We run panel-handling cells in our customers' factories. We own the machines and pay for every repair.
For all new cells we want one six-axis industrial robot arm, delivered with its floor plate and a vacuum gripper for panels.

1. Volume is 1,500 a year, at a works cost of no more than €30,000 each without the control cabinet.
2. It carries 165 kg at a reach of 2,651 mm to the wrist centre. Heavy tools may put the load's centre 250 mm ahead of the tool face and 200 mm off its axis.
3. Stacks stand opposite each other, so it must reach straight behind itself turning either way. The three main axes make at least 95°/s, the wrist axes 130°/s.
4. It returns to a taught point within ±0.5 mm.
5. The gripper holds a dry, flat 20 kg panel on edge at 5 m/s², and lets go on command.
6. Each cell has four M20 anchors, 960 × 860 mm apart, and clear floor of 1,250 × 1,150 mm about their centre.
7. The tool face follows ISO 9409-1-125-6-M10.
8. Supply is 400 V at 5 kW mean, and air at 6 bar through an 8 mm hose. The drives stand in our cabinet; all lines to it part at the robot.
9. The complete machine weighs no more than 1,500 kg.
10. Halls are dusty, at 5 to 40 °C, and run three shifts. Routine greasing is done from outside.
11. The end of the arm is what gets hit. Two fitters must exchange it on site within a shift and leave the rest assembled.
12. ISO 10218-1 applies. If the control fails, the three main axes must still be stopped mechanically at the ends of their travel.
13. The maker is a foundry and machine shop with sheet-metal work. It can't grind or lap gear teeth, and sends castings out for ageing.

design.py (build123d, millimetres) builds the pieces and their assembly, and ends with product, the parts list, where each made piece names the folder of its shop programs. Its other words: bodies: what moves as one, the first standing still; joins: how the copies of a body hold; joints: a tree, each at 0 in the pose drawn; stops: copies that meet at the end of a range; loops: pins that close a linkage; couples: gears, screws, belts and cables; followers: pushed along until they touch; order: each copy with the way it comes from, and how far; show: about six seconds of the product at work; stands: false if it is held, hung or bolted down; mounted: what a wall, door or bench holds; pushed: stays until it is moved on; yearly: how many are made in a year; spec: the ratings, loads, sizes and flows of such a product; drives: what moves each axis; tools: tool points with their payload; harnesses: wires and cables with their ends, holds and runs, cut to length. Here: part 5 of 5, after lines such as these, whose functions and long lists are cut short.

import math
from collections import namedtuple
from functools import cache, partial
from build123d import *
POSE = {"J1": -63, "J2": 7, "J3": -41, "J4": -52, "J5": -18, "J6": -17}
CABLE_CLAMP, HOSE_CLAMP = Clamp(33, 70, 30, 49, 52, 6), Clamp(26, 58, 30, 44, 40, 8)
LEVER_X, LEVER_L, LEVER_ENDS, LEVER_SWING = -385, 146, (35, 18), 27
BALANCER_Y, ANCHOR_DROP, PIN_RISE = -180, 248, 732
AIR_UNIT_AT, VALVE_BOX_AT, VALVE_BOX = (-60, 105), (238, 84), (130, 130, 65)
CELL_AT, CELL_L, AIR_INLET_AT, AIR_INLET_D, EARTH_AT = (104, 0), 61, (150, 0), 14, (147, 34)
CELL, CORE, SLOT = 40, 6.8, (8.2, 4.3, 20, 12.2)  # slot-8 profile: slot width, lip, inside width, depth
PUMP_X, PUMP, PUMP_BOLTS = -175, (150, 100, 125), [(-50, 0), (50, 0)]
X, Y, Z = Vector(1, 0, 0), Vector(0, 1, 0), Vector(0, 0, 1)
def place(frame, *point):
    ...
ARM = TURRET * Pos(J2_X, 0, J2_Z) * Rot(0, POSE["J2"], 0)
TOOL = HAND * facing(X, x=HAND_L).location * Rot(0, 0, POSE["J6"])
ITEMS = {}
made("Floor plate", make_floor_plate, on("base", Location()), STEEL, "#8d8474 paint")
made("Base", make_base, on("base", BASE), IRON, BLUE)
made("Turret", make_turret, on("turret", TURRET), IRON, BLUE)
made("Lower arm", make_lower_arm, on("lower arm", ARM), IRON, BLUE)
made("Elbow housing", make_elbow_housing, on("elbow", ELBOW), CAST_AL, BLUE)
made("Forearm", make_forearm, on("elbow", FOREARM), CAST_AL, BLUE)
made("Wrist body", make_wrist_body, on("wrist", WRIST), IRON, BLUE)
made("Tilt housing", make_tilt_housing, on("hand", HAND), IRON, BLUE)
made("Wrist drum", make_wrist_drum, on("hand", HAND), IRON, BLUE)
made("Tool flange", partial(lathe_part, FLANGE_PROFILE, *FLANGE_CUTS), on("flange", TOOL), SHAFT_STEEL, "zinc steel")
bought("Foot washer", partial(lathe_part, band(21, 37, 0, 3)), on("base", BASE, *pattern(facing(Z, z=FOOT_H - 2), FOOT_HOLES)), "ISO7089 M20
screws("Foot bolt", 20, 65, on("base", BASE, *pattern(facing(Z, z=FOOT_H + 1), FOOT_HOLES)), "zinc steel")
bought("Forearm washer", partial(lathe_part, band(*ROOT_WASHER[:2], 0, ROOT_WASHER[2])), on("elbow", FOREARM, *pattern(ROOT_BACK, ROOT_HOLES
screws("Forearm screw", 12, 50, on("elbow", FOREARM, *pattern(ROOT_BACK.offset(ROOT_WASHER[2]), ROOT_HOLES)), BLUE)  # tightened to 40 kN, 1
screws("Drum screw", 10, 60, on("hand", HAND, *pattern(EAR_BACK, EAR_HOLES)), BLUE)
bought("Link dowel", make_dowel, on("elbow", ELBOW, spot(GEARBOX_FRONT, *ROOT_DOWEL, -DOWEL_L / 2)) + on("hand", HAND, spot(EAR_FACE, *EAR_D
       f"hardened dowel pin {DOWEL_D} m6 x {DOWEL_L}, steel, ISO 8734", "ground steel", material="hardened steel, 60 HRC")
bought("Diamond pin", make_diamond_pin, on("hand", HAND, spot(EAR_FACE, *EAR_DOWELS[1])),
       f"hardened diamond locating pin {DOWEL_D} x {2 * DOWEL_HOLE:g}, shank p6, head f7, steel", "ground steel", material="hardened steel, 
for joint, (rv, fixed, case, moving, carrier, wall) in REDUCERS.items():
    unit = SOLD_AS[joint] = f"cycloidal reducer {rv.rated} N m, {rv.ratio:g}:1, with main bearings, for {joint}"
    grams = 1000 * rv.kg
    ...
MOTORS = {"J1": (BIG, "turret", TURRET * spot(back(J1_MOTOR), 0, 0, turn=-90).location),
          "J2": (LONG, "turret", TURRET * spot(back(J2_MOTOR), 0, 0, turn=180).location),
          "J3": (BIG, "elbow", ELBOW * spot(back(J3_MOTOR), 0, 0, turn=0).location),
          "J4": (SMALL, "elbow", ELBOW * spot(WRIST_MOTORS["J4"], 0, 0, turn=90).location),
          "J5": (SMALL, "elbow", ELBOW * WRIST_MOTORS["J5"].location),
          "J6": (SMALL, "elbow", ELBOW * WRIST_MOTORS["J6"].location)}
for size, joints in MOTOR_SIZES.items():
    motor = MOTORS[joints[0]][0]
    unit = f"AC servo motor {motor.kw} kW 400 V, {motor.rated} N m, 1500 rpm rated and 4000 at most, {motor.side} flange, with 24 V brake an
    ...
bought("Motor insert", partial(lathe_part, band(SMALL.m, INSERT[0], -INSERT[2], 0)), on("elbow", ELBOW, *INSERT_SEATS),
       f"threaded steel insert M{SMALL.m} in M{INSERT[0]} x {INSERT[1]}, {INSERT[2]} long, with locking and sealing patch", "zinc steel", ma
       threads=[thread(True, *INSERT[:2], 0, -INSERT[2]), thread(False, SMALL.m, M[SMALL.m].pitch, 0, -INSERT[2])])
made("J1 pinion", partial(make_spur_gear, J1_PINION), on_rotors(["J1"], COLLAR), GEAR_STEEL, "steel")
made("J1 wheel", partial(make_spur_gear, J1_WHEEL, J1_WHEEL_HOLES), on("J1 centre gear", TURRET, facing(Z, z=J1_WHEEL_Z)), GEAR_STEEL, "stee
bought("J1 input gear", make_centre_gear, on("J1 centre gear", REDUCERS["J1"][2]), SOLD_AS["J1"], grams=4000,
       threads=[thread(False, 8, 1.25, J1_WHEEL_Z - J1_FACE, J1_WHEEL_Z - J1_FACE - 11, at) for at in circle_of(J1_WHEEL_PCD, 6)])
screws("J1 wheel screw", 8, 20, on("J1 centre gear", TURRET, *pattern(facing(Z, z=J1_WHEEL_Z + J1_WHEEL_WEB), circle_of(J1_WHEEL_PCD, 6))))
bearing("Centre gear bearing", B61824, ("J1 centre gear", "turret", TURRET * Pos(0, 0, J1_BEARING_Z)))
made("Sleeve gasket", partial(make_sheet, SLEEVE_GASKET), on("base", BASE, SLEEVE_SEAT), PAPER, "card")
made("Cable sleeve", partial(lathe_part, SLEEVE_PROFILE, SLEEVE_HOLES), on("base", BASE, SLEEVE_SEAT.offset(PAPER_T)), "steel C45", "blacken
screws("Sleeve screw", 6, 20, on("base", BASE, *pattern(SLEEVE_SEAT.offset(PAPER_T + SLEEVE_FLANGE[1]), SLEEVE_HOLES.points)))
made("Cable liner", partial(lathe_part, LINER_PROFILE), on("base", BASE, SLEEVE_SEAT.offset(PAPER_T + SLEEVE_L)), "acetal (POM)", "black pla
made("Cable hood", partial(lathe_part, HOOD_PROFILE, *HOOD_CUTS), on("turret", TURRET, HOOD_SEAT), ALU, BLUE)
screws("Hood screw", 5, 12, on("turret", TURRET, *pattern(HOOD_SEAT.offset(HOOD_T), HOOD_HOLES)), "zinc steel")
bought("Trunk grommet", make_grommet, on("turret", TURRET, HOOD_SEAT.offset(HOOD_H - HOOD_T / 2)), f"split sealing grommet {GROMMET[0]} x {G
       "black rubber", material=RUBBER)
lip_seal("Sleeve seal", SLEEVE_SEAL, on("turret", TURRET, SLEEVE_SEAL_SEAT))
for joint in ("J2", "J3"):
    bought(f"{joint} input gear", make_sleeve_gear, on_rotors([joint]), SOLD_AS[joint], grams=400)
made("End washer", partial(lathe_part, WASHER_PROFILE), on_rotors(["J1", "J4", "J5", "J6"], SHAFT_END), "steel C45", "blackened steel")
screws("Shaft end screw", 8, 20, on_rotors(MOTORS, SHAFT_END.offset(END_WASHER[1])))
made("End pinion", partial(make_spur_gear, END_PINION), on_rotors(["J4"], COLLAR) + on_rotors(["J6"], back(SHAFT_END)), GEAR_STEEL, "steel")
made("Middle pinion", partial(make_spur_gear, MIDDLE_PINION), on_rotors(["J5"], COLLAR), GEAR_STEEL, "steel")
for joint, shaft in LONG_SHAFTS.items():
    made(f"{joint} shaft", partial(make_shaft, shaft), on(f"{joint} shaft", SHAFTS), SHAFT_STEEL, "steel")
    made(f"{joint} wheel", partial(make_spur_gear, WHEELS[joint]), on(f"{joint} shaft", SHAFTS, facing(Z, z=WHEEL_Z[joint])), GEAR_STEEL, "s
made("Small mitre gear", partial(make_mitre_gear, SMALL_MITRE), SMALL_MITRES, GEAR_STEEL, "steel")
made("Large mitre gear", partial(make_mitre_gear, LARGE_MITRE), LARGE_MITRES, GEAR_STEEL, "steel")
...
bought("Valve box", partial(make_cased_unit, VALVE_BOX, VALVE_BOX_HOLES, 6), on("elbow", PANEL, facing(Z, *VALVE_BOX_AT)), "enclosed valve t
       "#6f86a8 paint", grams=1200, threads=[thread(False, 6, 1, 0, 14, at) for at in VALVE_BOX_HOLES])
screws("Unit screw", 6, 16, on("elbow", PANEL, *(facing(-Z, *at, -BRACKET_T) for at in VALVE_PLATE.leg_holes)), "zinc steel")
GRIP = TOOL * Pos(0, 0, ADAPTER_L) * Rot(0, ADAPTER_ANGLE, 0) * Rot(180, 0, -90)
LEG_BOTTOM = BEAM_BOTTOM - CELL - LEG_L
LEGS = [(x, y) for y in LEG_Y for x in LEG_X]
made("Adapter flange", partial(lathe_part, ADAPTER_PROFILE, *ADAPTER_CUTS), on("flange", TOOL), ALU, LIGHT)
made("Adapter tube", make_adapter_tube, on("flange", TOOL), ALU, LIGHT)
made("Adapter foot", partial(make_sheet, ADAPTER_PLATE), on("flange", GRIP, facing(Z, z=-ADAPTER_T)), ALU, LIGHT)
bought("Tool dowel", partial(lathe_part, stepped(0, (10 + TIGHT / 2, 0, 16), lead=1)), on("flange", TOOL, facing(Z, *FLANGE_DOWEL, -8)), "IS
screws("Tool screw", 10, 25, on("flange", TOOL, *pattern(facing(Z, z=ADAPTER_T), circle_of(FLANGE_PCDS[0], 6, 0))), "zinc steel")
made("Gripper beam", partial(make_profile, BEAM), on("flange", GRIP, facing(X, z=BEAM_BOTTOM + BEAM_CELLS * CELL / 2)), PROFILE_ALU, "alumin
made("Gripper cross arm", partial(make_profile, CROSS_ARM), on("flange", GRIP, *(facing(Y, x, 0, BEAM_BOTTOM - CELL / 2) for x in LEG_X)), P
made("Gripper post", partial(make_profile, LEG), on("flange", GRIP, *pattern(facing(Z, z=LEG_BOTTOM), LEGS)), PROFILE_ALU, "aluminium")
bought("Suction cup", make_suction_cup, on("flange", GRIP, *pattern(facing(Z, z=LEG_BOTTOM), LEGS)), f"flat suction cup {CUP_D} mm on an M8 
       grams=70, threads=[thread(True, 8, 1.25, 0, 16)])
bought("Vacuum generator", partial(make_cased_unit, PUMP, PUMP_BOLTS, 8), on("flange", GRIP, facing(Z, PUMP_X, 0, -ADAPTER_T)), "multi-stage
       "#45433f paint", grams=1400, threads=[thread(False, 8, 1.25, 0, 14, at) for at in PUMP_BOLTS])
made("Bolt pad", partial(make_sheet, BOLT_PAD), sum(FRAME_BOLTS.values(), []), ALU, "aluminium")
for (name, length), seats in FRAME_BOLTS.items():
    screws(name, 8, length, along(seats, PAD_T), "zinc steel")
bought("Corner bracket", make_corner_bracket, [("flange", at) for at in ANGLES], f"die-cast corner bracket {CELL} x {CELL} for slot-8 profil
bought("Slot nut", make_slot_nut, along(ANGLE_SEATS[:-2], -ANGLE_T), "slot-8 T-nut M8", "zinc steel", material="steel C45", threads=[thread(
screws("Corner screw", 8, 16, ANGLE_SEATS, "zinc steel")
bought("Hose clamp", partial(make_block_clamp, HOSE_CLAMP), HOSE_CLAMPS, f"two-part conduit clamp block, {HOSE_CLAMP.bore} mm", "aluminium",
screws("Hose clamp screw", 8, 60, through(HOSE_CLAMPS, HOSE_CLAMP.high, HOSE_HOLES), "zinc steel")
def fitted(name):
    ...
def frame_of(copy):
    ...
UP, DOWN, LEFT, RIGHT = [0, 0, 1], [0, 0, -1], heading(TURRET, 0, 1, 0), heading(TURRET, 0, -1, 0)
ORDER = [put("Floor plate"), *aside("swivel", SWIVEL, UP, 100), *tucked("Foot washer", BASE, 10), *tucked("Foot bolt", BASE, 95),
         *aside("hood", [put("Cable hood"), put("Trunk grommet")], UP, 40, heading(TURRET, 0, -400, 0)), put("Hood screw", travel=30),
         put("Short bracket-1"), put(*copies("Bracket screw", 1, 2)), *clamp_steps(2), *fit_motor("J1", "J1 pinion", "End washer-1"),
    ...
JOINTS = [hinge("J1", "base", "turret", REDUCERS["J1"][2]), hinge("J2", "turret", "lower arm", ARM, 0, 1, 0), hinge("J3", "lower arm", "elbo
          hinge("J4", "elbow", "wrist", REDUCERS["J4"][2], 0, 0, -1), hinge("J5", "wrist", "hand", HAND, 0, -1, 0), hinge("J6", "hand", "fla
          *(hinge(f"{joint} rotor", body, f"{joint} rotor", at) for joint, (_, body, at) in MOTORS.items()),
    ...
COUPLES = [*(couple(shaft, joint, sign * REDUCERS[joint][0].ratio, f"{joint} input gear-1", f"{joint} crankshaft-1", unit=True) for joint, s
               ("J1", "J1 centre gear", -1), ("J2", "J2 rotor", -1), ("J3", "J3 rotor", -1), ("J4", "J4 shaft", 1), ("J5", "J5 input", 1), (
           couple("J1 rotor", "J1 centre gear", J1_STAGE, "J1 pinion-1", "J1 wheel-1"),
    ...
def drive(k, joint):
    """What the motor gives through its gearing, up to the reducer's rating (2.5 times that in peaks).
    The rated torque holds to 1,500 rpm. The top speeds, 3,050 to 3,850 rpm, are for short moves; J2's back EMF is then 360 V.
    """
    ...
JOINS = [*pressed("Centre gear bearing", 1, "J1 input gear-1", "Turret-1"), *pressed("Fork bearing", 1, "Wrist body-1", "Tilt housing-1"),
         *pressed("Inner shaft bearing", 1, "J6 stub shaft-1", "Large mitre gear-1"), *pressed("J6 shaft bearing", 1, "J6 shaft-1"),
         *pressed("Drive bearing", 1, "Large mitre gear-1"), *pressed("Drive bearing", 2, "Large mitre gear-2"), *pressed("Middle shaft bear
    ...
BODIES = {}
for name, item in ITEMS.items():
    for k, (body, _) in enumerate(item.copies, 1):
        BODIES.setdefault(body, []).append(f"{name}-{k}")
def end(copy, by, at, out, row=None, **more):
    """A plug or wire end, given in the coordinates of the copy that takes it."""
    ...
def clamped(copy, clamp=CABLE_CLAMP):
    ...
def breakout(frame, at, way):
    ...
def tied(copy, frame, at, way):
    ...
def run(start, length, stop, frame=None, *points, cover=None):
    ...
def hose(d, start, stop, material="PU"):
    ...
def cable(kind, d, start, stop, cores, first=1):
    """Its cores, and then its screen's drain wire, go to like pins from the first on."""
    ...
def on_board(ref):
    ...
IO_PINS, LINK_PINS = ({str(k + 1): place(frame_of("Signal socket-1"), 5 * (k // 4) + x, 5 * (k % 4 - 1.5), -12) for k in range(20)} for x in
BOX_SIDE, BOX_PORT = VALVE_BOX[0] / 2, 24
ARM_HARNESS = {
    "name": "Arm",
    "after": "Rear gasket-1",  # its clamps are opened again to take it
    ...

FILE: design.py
ENCODER_LINK = {"name": "Encoder link", "after": "Board screw-1", "ends": {"socket": end("Signal socket-1", "ferrule", (20, 0, -12), -Z, X, pins=LINK_PINS), "board": on_board("J1")},
                "runs": [run("socket", 120, "board")],
                "wires": [["+5V", "socket.1", "board.1", "AWG24 red", 0.6], ["GND", "socket.2", "board.2", "AWG24 black", 0.6]],
                "cables": [cable("1x2x0.14 screened twisted-pair cable", 3, "socket", "board", [(f"PS{k}_P", 0), (f"PS{k}_N", 0)], 3 * k) for k in range(1, 7)]}
BATTERY_LEAD = {"name": "Battery lead", "after": "Clamp screw-12", "ends": {"cell": end("Backup battery-1", "lead", (0, 0, CELL_L / 2), Z, X, pitch=3), "board": on_board("J8")},
                "runs": [run("cell", 110, "board")], "wires": [["CELL1", "cell.1", "board.1", "AWG24 red", 0], ["GND", "cell.2", "board.2", "AWG24 black", 0]]}
AIR_LINK = {"name": "Air link", "ends": {"service": end("Air service unit-1", "fitting", (36, 0, 27), X), "valves": end("Valve box-1", "fitting", (-BOX_SIDE, 0, BOX_PORT), -X)},
            "runs": [run("service", 205, "valves", cover="grey sleeve")], "cables": [hose(10, "service", "valves")]}
SWITCH_LEAD = {"name": "Pressure switch lead",
               "ends": {"switch": end("Air service unit-1", "M8 4", (-58, -26, 27), -Y), "valves": end("Valve box-1", "M8 4", (-BOX_SIDE, -40, BOX_PORT), -X)},
               "runs": [run("switch", 305, "valves")],
               "cables": [{"kind": "3x0.25 sensor cable", "d": 4, "from": "switch", "to": "valves",
                           "cores": [["+24V", "1", "1", "brown", 0.02], ["0V", "3", "3", "blue", 0.02], ["AIR OK", "4", "4", "black", 0.01]]}]}
PUMP_SIDE = PUMP[0] / 2
TOOL_LINE = {
    "name": "Tool line",
    "ends": {"valve": end("Valve box-1", "fitting", (-10, -BOX_SIDE, BOX_PORT), -Y), "outlet": end("Valve box-1", "M12 4", (15, -BOX_SIDE, BOX_PORT), -Y),
             "blow valve": end("Valve box-1", "fitting", (-30, -BOX_SIDE, BOX_PORT), -Y), "blow port": end("Vacuum generator-1", "fitting", (PUMP_SIDE - 50, PUMP[1] / 2, 45), Y),
             "nozzle": end("Vacuum generator-1", "fitting", (PUMP_SIDE - 25, PUMP[1] / 2, 25), Y), "switch": end("Vacuum generator-1", "M12 4", (PUMP_SIDE - 25, PUMP[1] / 2, 60), Y)},
    "holds": {"top": breakout(PANEL, (VALVE_BOX_AT[0], -80, BOX_PORT), -Y), "forearm": clamped("Hose clamp-1", HOSE_CLAMP), "gripper": clamped("Hose clamp-2", HOSE_CLAMP)},
    "runs": [run("valve", 105, "top"), run("blow valve", 110, "top"), run("outlet", 65, "top"), run("top", 530, "forearm", cover="conduit 19"),
             run("forearm", 1355, "gripper", GRIP, (120, 430, 200), (140, 530, -45), (152, 150, -52), cover="white conduit 19"),
             run("gripper", 495, "nozzle"), run("gripper", 560, "blow port", GRIP, (130, -65, -25), (95, -35, 22), (70, 60, 25), (-20, 120, 25), (-130, 120, 33)),
             run("gripper", 465, "switch", GRIP, (130, -60, -25), (100, -35, 15), (75, 55, 20), (0, 105, 25))],
    "cables": [hose(8, "valve", "nozzle"), hose(6, "blow valve", "blow port"),
               {"kind": "3x0.25 robot cable", "d": 4.5, "from": "outlet", "to": "switch",
                "cores": [["+24V", "1", "1", "brown", 0.04], ["0V", "3", "3", "blue", 0.04], ["VACUUM OK", "4", "4", "black", 0.01]]}]}
CUP_HOSES = [{"name": f"Cup hose {k}", "ends": {"ejector": end("Vacuum generator-1", "fitting", (20 * k - 80, PUMP[1] / 2, 20), Y), "cup": end(f"Suction cup-{k}", "fitting", (-math.copysign(14, x), 0, -14), X * -math.copysign(1, x))},
              "holds": {"post": tied(f"Gripper post-{k}", GRIP, (x - math.copysign(CELL / 2 + 3, x), y + 12, LEG_BOTTOM + 120), Z)},
              "runs": [run("ejector", length, "post"), run("post", 157, "cup")], "cables": [hose(6, "ejector", "cup")]} for k, ((x, y), length) in enumerate(zip(LEGS, (280, 455, 310, 430)), 1)]
HARNESSES = [ARM_HARNESS, ENCODER_LINK, BATTERY_LEAD, AIR_LINK, SWITCH_LEAD, TOOL_LINE, *CUP_HOSES]


if __name__ == "__main__":
    assembly = Compound(children=[
        *fitted("Floor plate"),  # Floor plate
        *fitted("Base"),  # Base
        *fitted("Turret"),  # Turret
        *fitted("Lower arm"),  # Lower arm
        *fitted("Elbow housing"),  # Elbow housing
        *fitted("Forearm"),  # Forearm
        *fitted("Wrist body"),  # Wrist body
        *fitted("Tilt housing"),  # Tilt housing
        *fitted("Wrist drum"),  # Wrist drum
        *fitted("Tool flange"),  # Tool flange
        *fitted("Foot washer"),  # Foot washer
        *fitted("Foot bolt"),  # Foot bolt
        *fitted("Forearm washer"),  # Forearm washer
        *fitted("Forearm screw"),  # Forearm screw
        *fitted("Drum screw"),  # Drum screw
        *fitted("Link dowel"),  # Link dowel
        *fitted("Diamond pin"),  # Diamond pin
        *fitted("J1 reducer case"),  # J1 reducer case
        *fitted("J1 reducer carrier"),  # J1 reducer carrier
        *fitted("J1 main bearing"),  # J1 main bearing
        *fitted("J1 cycloid disc"),  # J1 cycloid disc
        *fitted("J1 crankshaft"),  # J1 crankshaft
        *fitted("J1 reducer oil seal"),  # J1 reducer oil seal
        *fitted("J1 case screw"),  # J1 case screw
        *fitted("J1 carrier screw"),  # J1 carrier screw
        *fitted("J1 case O ring"),  # J1 case O ring
        *fitted("J1 carrier O ring"),  # J1 carrier O ring
        *fitted("J2 reducer case"),  # J2 reducer case
        *fitted("J2 reducer carrier"),  # J2 reducer carrier
        *fitted("J2 main bearing"),  # J2 main bearing
        *fitted("J2 cycloid disc"),  # J2 cycloid disc
        *fitted("J2 crankshaft"),  # J2 crankshaft
        *fitted("J2 reducer oil seal"),  # J2 reducer oil seal
        *fitted("J2 case screw"),  # J2 case screw
        *fitted("J2 carrier screw"),  # J2 carrier screw
        *fitted("J2 case O ring"),  # J2 case O ring
        *fitted("J2 carrier O ring"),  # J2 carrier O ring
        *fitted("J3 reducer case"),  # J3 reducer case
        *fitted("J3 reducer carrier"),  # J3 reducer carrier
        *fitted("J3 main bearing"),  # J3 main bearing
        *fitted("J3 cycloid disc"),  # J3 cycloid disc
        *fitted("J3 crankshaft"),  # J3 crankshaft
        *fitted("J3 reducer oil seal"),  # J3 reducer oil seal
        *fitted("J3 case screw"),  # J3 case screw
        *fitted("J3 carrier screw"),  # J3 carrier screw
        *fitted("J3 case O ring"),  # J3 case O ring
        *fitted("J3 carrier O ring"),  # J3 carrier O ring
        *fitted("J4 reducer case"),  # J4 reducer case
        *fitted("J4 reducer carrier"),  # J4 reducer carrier
        *fitted("J4 main bearing"),  # J4 main bearing
        *fitted("J4 cycloid disc"),  # J4 cycloid disc
        *fitted("J4 crankshaft"),  # J4 crankshaft
        *fitted("J4 reducer oil seal"),  # J4 reducer oil seal
        *fitted("J4 case screw"),  # J4 case screw
        *fitted("J4 carrier screw"),  # J4 carrier screw
        *fitted("J4 case O ring"),  # J4 case O ring
        *fitted("J4 carrier O ring"),  # J4 carrier O ring
        *fitted("J5 reducer case"),  # J5 reducer case
        *fitted("J5 reducer carrier"),  # J5 reducer carrier
        *fitted("J5 main bearing"),  # J5 main bearing
        *fitted("J5 cycloid disc"),  # J5 cycloid disc
        *fitted("J5 crankshaft"),  # J5 crankshaft
        *fitted("J5 reducer oil seal"),  # J5 reducer oil seal
        *fitted("J5 case screw"),  # J5 case screw
        *fitted("J5 carrier screw"),  # J5 carrier screw
        *fitted("J5 case O ring"),  # J5 case O ring
        *fitted("J5 carrier O ring"),  # J5 carrier O ring
        *fitted("J6 reducer case"),  # J6 reducer case
        *fitted("J6 reducer carrier"),  # J6 reducer carrier
        *fitted("J6 main bearing"),  # J6 main bearing
        *fitted("J6 cycloid disc"),  # J6 cycloid disc
        *fitted("J6 crankshaft"),  # J6 crankshaft
        *fitted("J6 reducer oil seal"),  # J6 reducer oil seal
        *fitted("J6 case screw"),  # J6 case screw
        *fitted("J6 carrier screw"),  # J6 carrier screw
        *fitted("J6 case O ring"),  # J6 case O ring
        *fitted("J6 carrier O ring"),  # J6 carrier O ring
        *fitted("Large motor frame"),  # Large motor frame
        *fitted("Large motor stator"),  # Large motor stator
        *fitted("Large motor rotor"),  # Large motor rotor
        *fitted("Large motor brake"),  # Large motor brake
        *fitted("Large motor encoder"),  # Large motor encoder
        *fitted("Large motor screw"),  # Large motor screw
        *fitted("Large motor O ring"),  # Large motor O ring
        *fitted("Shoulder motor frame"),  # Shoulder motor frame
        *fitted("Shoulder motor stator"),  # Shoulder motor stator
        *fitted("Shoulder motor rotor"),  # Shoulder motor rotor
        *fitted("Shoulder motor brake"),  # Shoulder motor brake
        *fitted("Shoulder motor encoder"),  # Shoulder motor encoder
        *fitted("Shoulder motor screw"),  # Shoulder motor screw
        *fitted("Shoulder motor O ring"),  # Shoulder motor O ring
        *fitted("Small motor frame"),  # Small motor frame
        *fitted("Small motor stator"),  # Small motor stator
        *fitted("Small motor rotor"),  # Small motor rotor
        *fitted("Small motor brake"),  # Small motor brake
        *fitted("Small motor encoder"),  # Small motor encoder
        *fitted("Small motor screw"),  # Small motor screw
        *fitted("Small motor O ring"),  # Small motor O ring
        *fitted("Motor insert"),  # Motor insert
        *fitted("J1 pinion"),  # J1 pinion
        *fitted("J1 wheel"),  # J1 wheel
        *fitted("J1 input gear"),  # J1 input gear
        *fitted("J1 wheel screw"),  # J1 wheel screw
        *fitted("Centre gear bearing inner ring"),  # Centre gear bearing inner ring
        *fitted("Centre gear bearing outer ring"),  # Centre gear bearing outer ring
        *fitted("Sleeve gasket"),  # Sleeve gasket
        *fitted("Cable sleeve"),  # Cable sleeve
        *fitted("Sleeve screw"),  # Sleeve screw
        *fitted("Cable liner"),  # Cable liner
        *fitted("Cable hood"),  # Cable hood
        *fitted("Hood screw"),  # Hood screw
        *fitted("Trunk grommet"),  # Trunk grommet
        *fitted("Sleeve seal"),  # Sleeve seal
        *fitted("J2 input gear"),  # J2 input gear
        *fitted("J3 input gear"),  # J3 input gear
        *fitted("End washer"),  # End washer
        *fitted("Shaft end screw"),  # Shaft end screw
        *fitted("End pinion"),  # End pinion
        *fitted("Middle pinion"),  # Middle pinion
        *fitted("J4 shaft"),  # J4 shaft
        *fitted("J4 wheel"),  # J4 wheel
        *fitted("J5 shaft"),  # J5 shaft
        *fitted("J5 wheel"),  # J5 wheel
        *fitted("J6 shaft"),  # J6 shaft
        *fitted("J6 wheel"),  # J6 wheel
        *fitted("Small mitre gear"),  # Small mitre gear
        *fitted("Large mitre gear"),  # Large mitre gear
        *fitted("Cross shaft"),  # Cross shaft
        *fitted("J6 stub shaft"),  # J6 stub shaft
        *fitted("Transfer gear"),  # Transfer gear
        *fitted("J4 input gear"),  # J4 input gear
        *fitted("J5 input gear"),  # J5 input gear
        *fitted("J6 input gear"),  # J6 input gear
        *fitted("Gear key"),  # Gear key
        *fitted("Mitre key"),  # Mitre key
        *fitted("Transfer key"),  # Transfer key
        *fitted("Mitre washer"),  # Mitre washer
        *fitted("Mitre screw"),  # Mitre screw
        *fitted("Small mitre shim"),  # Small mitre shim
        *fitted("Large mitre shim"),  # Large mitre shim
        *fitted("Wheel shim"),  # Wheel shim
        *fitted("J6 shaft bearing inner ring"),  # J6 shaft bearing inner ring
        *fitted("J6 shaft bearing outer ring"),  # J6 shaft bearing outer ring
        *fitted("Middle shaft bearing inner ring"),  # Middle shaft bearing inner ring
        *fitted("Middle shaft bearing outer ring"),  # Middle shaft bearing outer ring
        *fitted("Baffle bearing inner ring"),  # Baffle bearing inner ring
        *fitted("Baffle bearing outer ring"),  # Baffle bearing outer ring
        *fitted("Inner shaft bearing inner ring"),  # Inner shaft bearing inner ring
        *fitted("Inner shaft bearing outer ring"),  # Inner shaft bearing outer ring
        *fitted("Drive bearing inner ring"),  # Drive bearing inner ring
        *fitted("Drive bearing outer ring"),  # Drive bearing outer ring
        *fitted("J4 shaft bearing inner ring"),  # J4 shaft bearing inner ring
        *fitted("J4 shaft bearing outer ring"),  # J4 shaft bearing outer ring
        *fitted("Steady bush"),  # Steady bush
        *fitted("Grease baffle"),  # Grease baffle
        *fitted("Baffle O ring"),  # Baffle O ring
        *fitted("Baffle screw"),  # Baffle screw
        *fitted("Gearbox seal"),  # Gearbox seal
        *fitted("Cross shaft bearing inner ring"),  # Cross shaft bearing inner ring
        *fitted("Cross shaft bearing outer ring"),  # Cross shaft bearing outer ring
        *fitted("Fork bearing inner ring"),  # Fork bearing inner ring
        *fitted("Fork bearing outer ring"),  # Fork bearing outer ring
        *fitted("Fork seal"),  # Fork seal
        *fitted("Middle bearing snap ring"),  # Middle bearing snap ring
        *fitted("Gear circlip"),  # Gear circlip
        *fitted("J4 wheel circlip"),  # J4 wheel circlip
        *fitted("Cross bearing circlip"),  # Cross bearing circlip
        *fitted("Drive bearing circlip"),  # Drive bearing circlip
        *fitted("Balancer can"),  # Balancer can
        *fitted("Balancer rod"),  # Balancer rod
        *fitted("Dust tube"),  # Dust tube
        *fitted("Dust tube lid"),  # Dust tube lid
        *fitted("Rod locknut"),  # Rod locknut
        *fitted("Rod end"),  # Rod end
        *fitted("Rod end ball"),  # Rod end ball
        *fitted("Pivot pin"),  # Pivot pin
        *fitted("Pivot screw"),  # Pivot screw
        *fitted("Stop lever"),  # Stop lever
        *fitted("Crush ring"),  # Crush ring
        *fitted("Stop damper"),  # Stop damper
        *fitted("Damper washer"),  # Damper washer
        *fitted("Damper screw"),  # Damper screw
        *fitted("Stop dog"),  # Stop dog
        *fitted("Stop dog screw"),  # Stop dog screw
        *fitted("Buffer plate"),  # Buffer plate
        *fitted("Buffer plate screw"),  # Buffer plate screw
        *fitted("Stop buffer"),  # Stop buffer
        *fitted("Plug extension"),  # Plug extension
        *fitted("Grease plug"),  # Grease plug
        *fitted("Front gasket"),  # Front gasket
        *fitted("Front cover"),  # Front cover
        *fitted("Front cover screw"),  # Front cover screw
        *fitted("Rear gasket"),  # Rear gasket
        *fitted("Connector plate"),  # Connector plate
        *fitted("Connector plate screw"),  # Connector plate screw
        *fitted("Arm lid"),  # Arm lid
        *fitted("Arm lid screw"),  # Arm lid screw
        *fitted("Gear arm gasket"),  # Gear arm gasket
        *fitted("Gear arm cover"),  # Gear arm cover
        *fitted("Gear arm screw"),  # Gear arm screw
        *fitted("Drum cap"),  # Drum cap
        *fitted("Drum cap screw"),  # Drum cap screw
        *fitted("Power socket"),  # Power socket
        *fitted("Signal socket"),  # Signal socket
        *fitted("Socket screw"),  # Socket screw
        *fitted("Air inlet"),  # Air inlet
        *fitted("Air inlet nut"),  # Air inlet nut
        *fitted("Encoder board"),  # Encoder board
        *fitted("Board standoff"),  # Board standoff
        *fitted("Standoff screw"),  # Standoff screw
        *fitted("Board screw"),  # Board screw
        *fitted("Backup battery"),  # Backup battery
        *fitted("Trunk clamp"),  # Trunk clamp
        *fitted("Arm clamp"),  # Arm clamp
        *fitted("Branch clamp"),  # Branch clamp
        *fitted("Battery clamp"),  # Battery clamp
        *fitted("Base clamp screw"),  # Base clamp screw
        *fitted("Clamp screw"),  # Clamp screw
        *fitted("Earth washer"),  # Earth washer
        *fitted("Earth screw"),  # Earth screw
        *fitted("Short bracket"),  # Short bracket
        *fitted("Long bracket"),  # Long bracket
        *fitted("Bracket screw"),  # Bracket screw
        *fitted("Valve plate"),  # Valve plate
        *fitted("Valve plate screw"),  # Valve plate screw
        *fitted("Air service unit"),  # Air service unit
        *fitted("Valve box"),  # Valve box
        *fitted("Unit screw"),  # Unit screw
        *fitted("Adapter flange"),  # Adapter flange
        *fitted("Adapter tube"),  # Adapter tube
        *fitted("Adapter foot"),  # Adapter foot
        *fitted("Tool dowel"),  # Tool dowel
        *fitted("Tool screw"),  # Tool screw
        *fitted("Gripper beam"),  # Gripper beam
        *fitted("Gripper cross arm"),  # Gripper cross arm
        *fitted("Gripper post"),  # Gripper post
        *fitted("Suction cup"),  # Suction cup
        *fitted("Vacuum generator"),  # Vacuum generator
        *fitted("Bolt pad"),  # Bolt pad
        *fitted("Beam bolt"),  # Beam bolt
        *fitted("Long post bolt"),  # Long post bolt
        *fitted("Post bolt"),  # Post bolt
        *fitted("Corner bracket"),  # Corner bracket
        *fitted("Slot nut"),  # Slot nut
        *fitted("Corner screw"),  # Corner screw
        *fitted("Hose clamp"),  # Hose clamp
        *fitted("Hose clamp screw"),  # Hose clamp screw
    ])

product = {
    "name": "Six-axis industrial robot, 165 kg",
    "yearly": 1500,
    "pieces": {name: item.entry for name, item in ITEMS.items()},
    "bodies": BODIES,
    "joins": JOINS,
    "joints": JOINTS,
    "couples": COUPLES,
    "loops": [{"between": ["balancer rod", "lower arm"], "at": place(ARM, 0, BALANCER_Y, PIN_RISE), "axis": LEFT}],
    "followers": [{"joint": "stop lever", "between": ["Stop lever-1", "Stop dog-1"], "pushed": True}],
    "stops": [{"joint": "stop lever", "at": sign * LEVER_SWING, "between": ["Stop lever-1", f"Crush ring-{k}"]} for k, sign in ((1, -1), (2, 1))],
    "drives": [drive(k, joint) for k, joint in enumerate(MOTORS)],
    "tools": [{"on": "Tool flange-1", "at": place(TOOL), "payload_kg": 165}],
    "harnesses": HARNESSES,
    "order": ORDER,
    "show": [{"move": {"J2": 25, "J3": 22}, "seconds": 1.2},
             {"move": {"J2": -10, "J3": 25, "J5": -30}, "seconds": 1.2},
             {"move": {"J1": 130, "J2": 20, "J3": 55, "J4": 52, "J5": -55, "J6": 110}, "seconds": 2},
             {"move": {"J4": 110, "J5": 70, "J6": -60}, "seconds": 1.4},
             {"move": dict.fromkeys(POSE, 0), "seconds": 2}],
    "stands": False,
    "mounted": ["Floor plate-1"],  # by the site's four M20 anchors
    "spec": {"grams": 1_335_000, "volts": 400, "watts": 5000, "mates": [["Tool flange-1", "PCD 125"]],
             "flows": [{"of": "air", "bar": 6, "in": place(frame_of("Air inlet-1"), 0, 0, 14), "out": place(frame_of("Air inlet-1"), 0, 0, -18), "bore": 6}]},
}
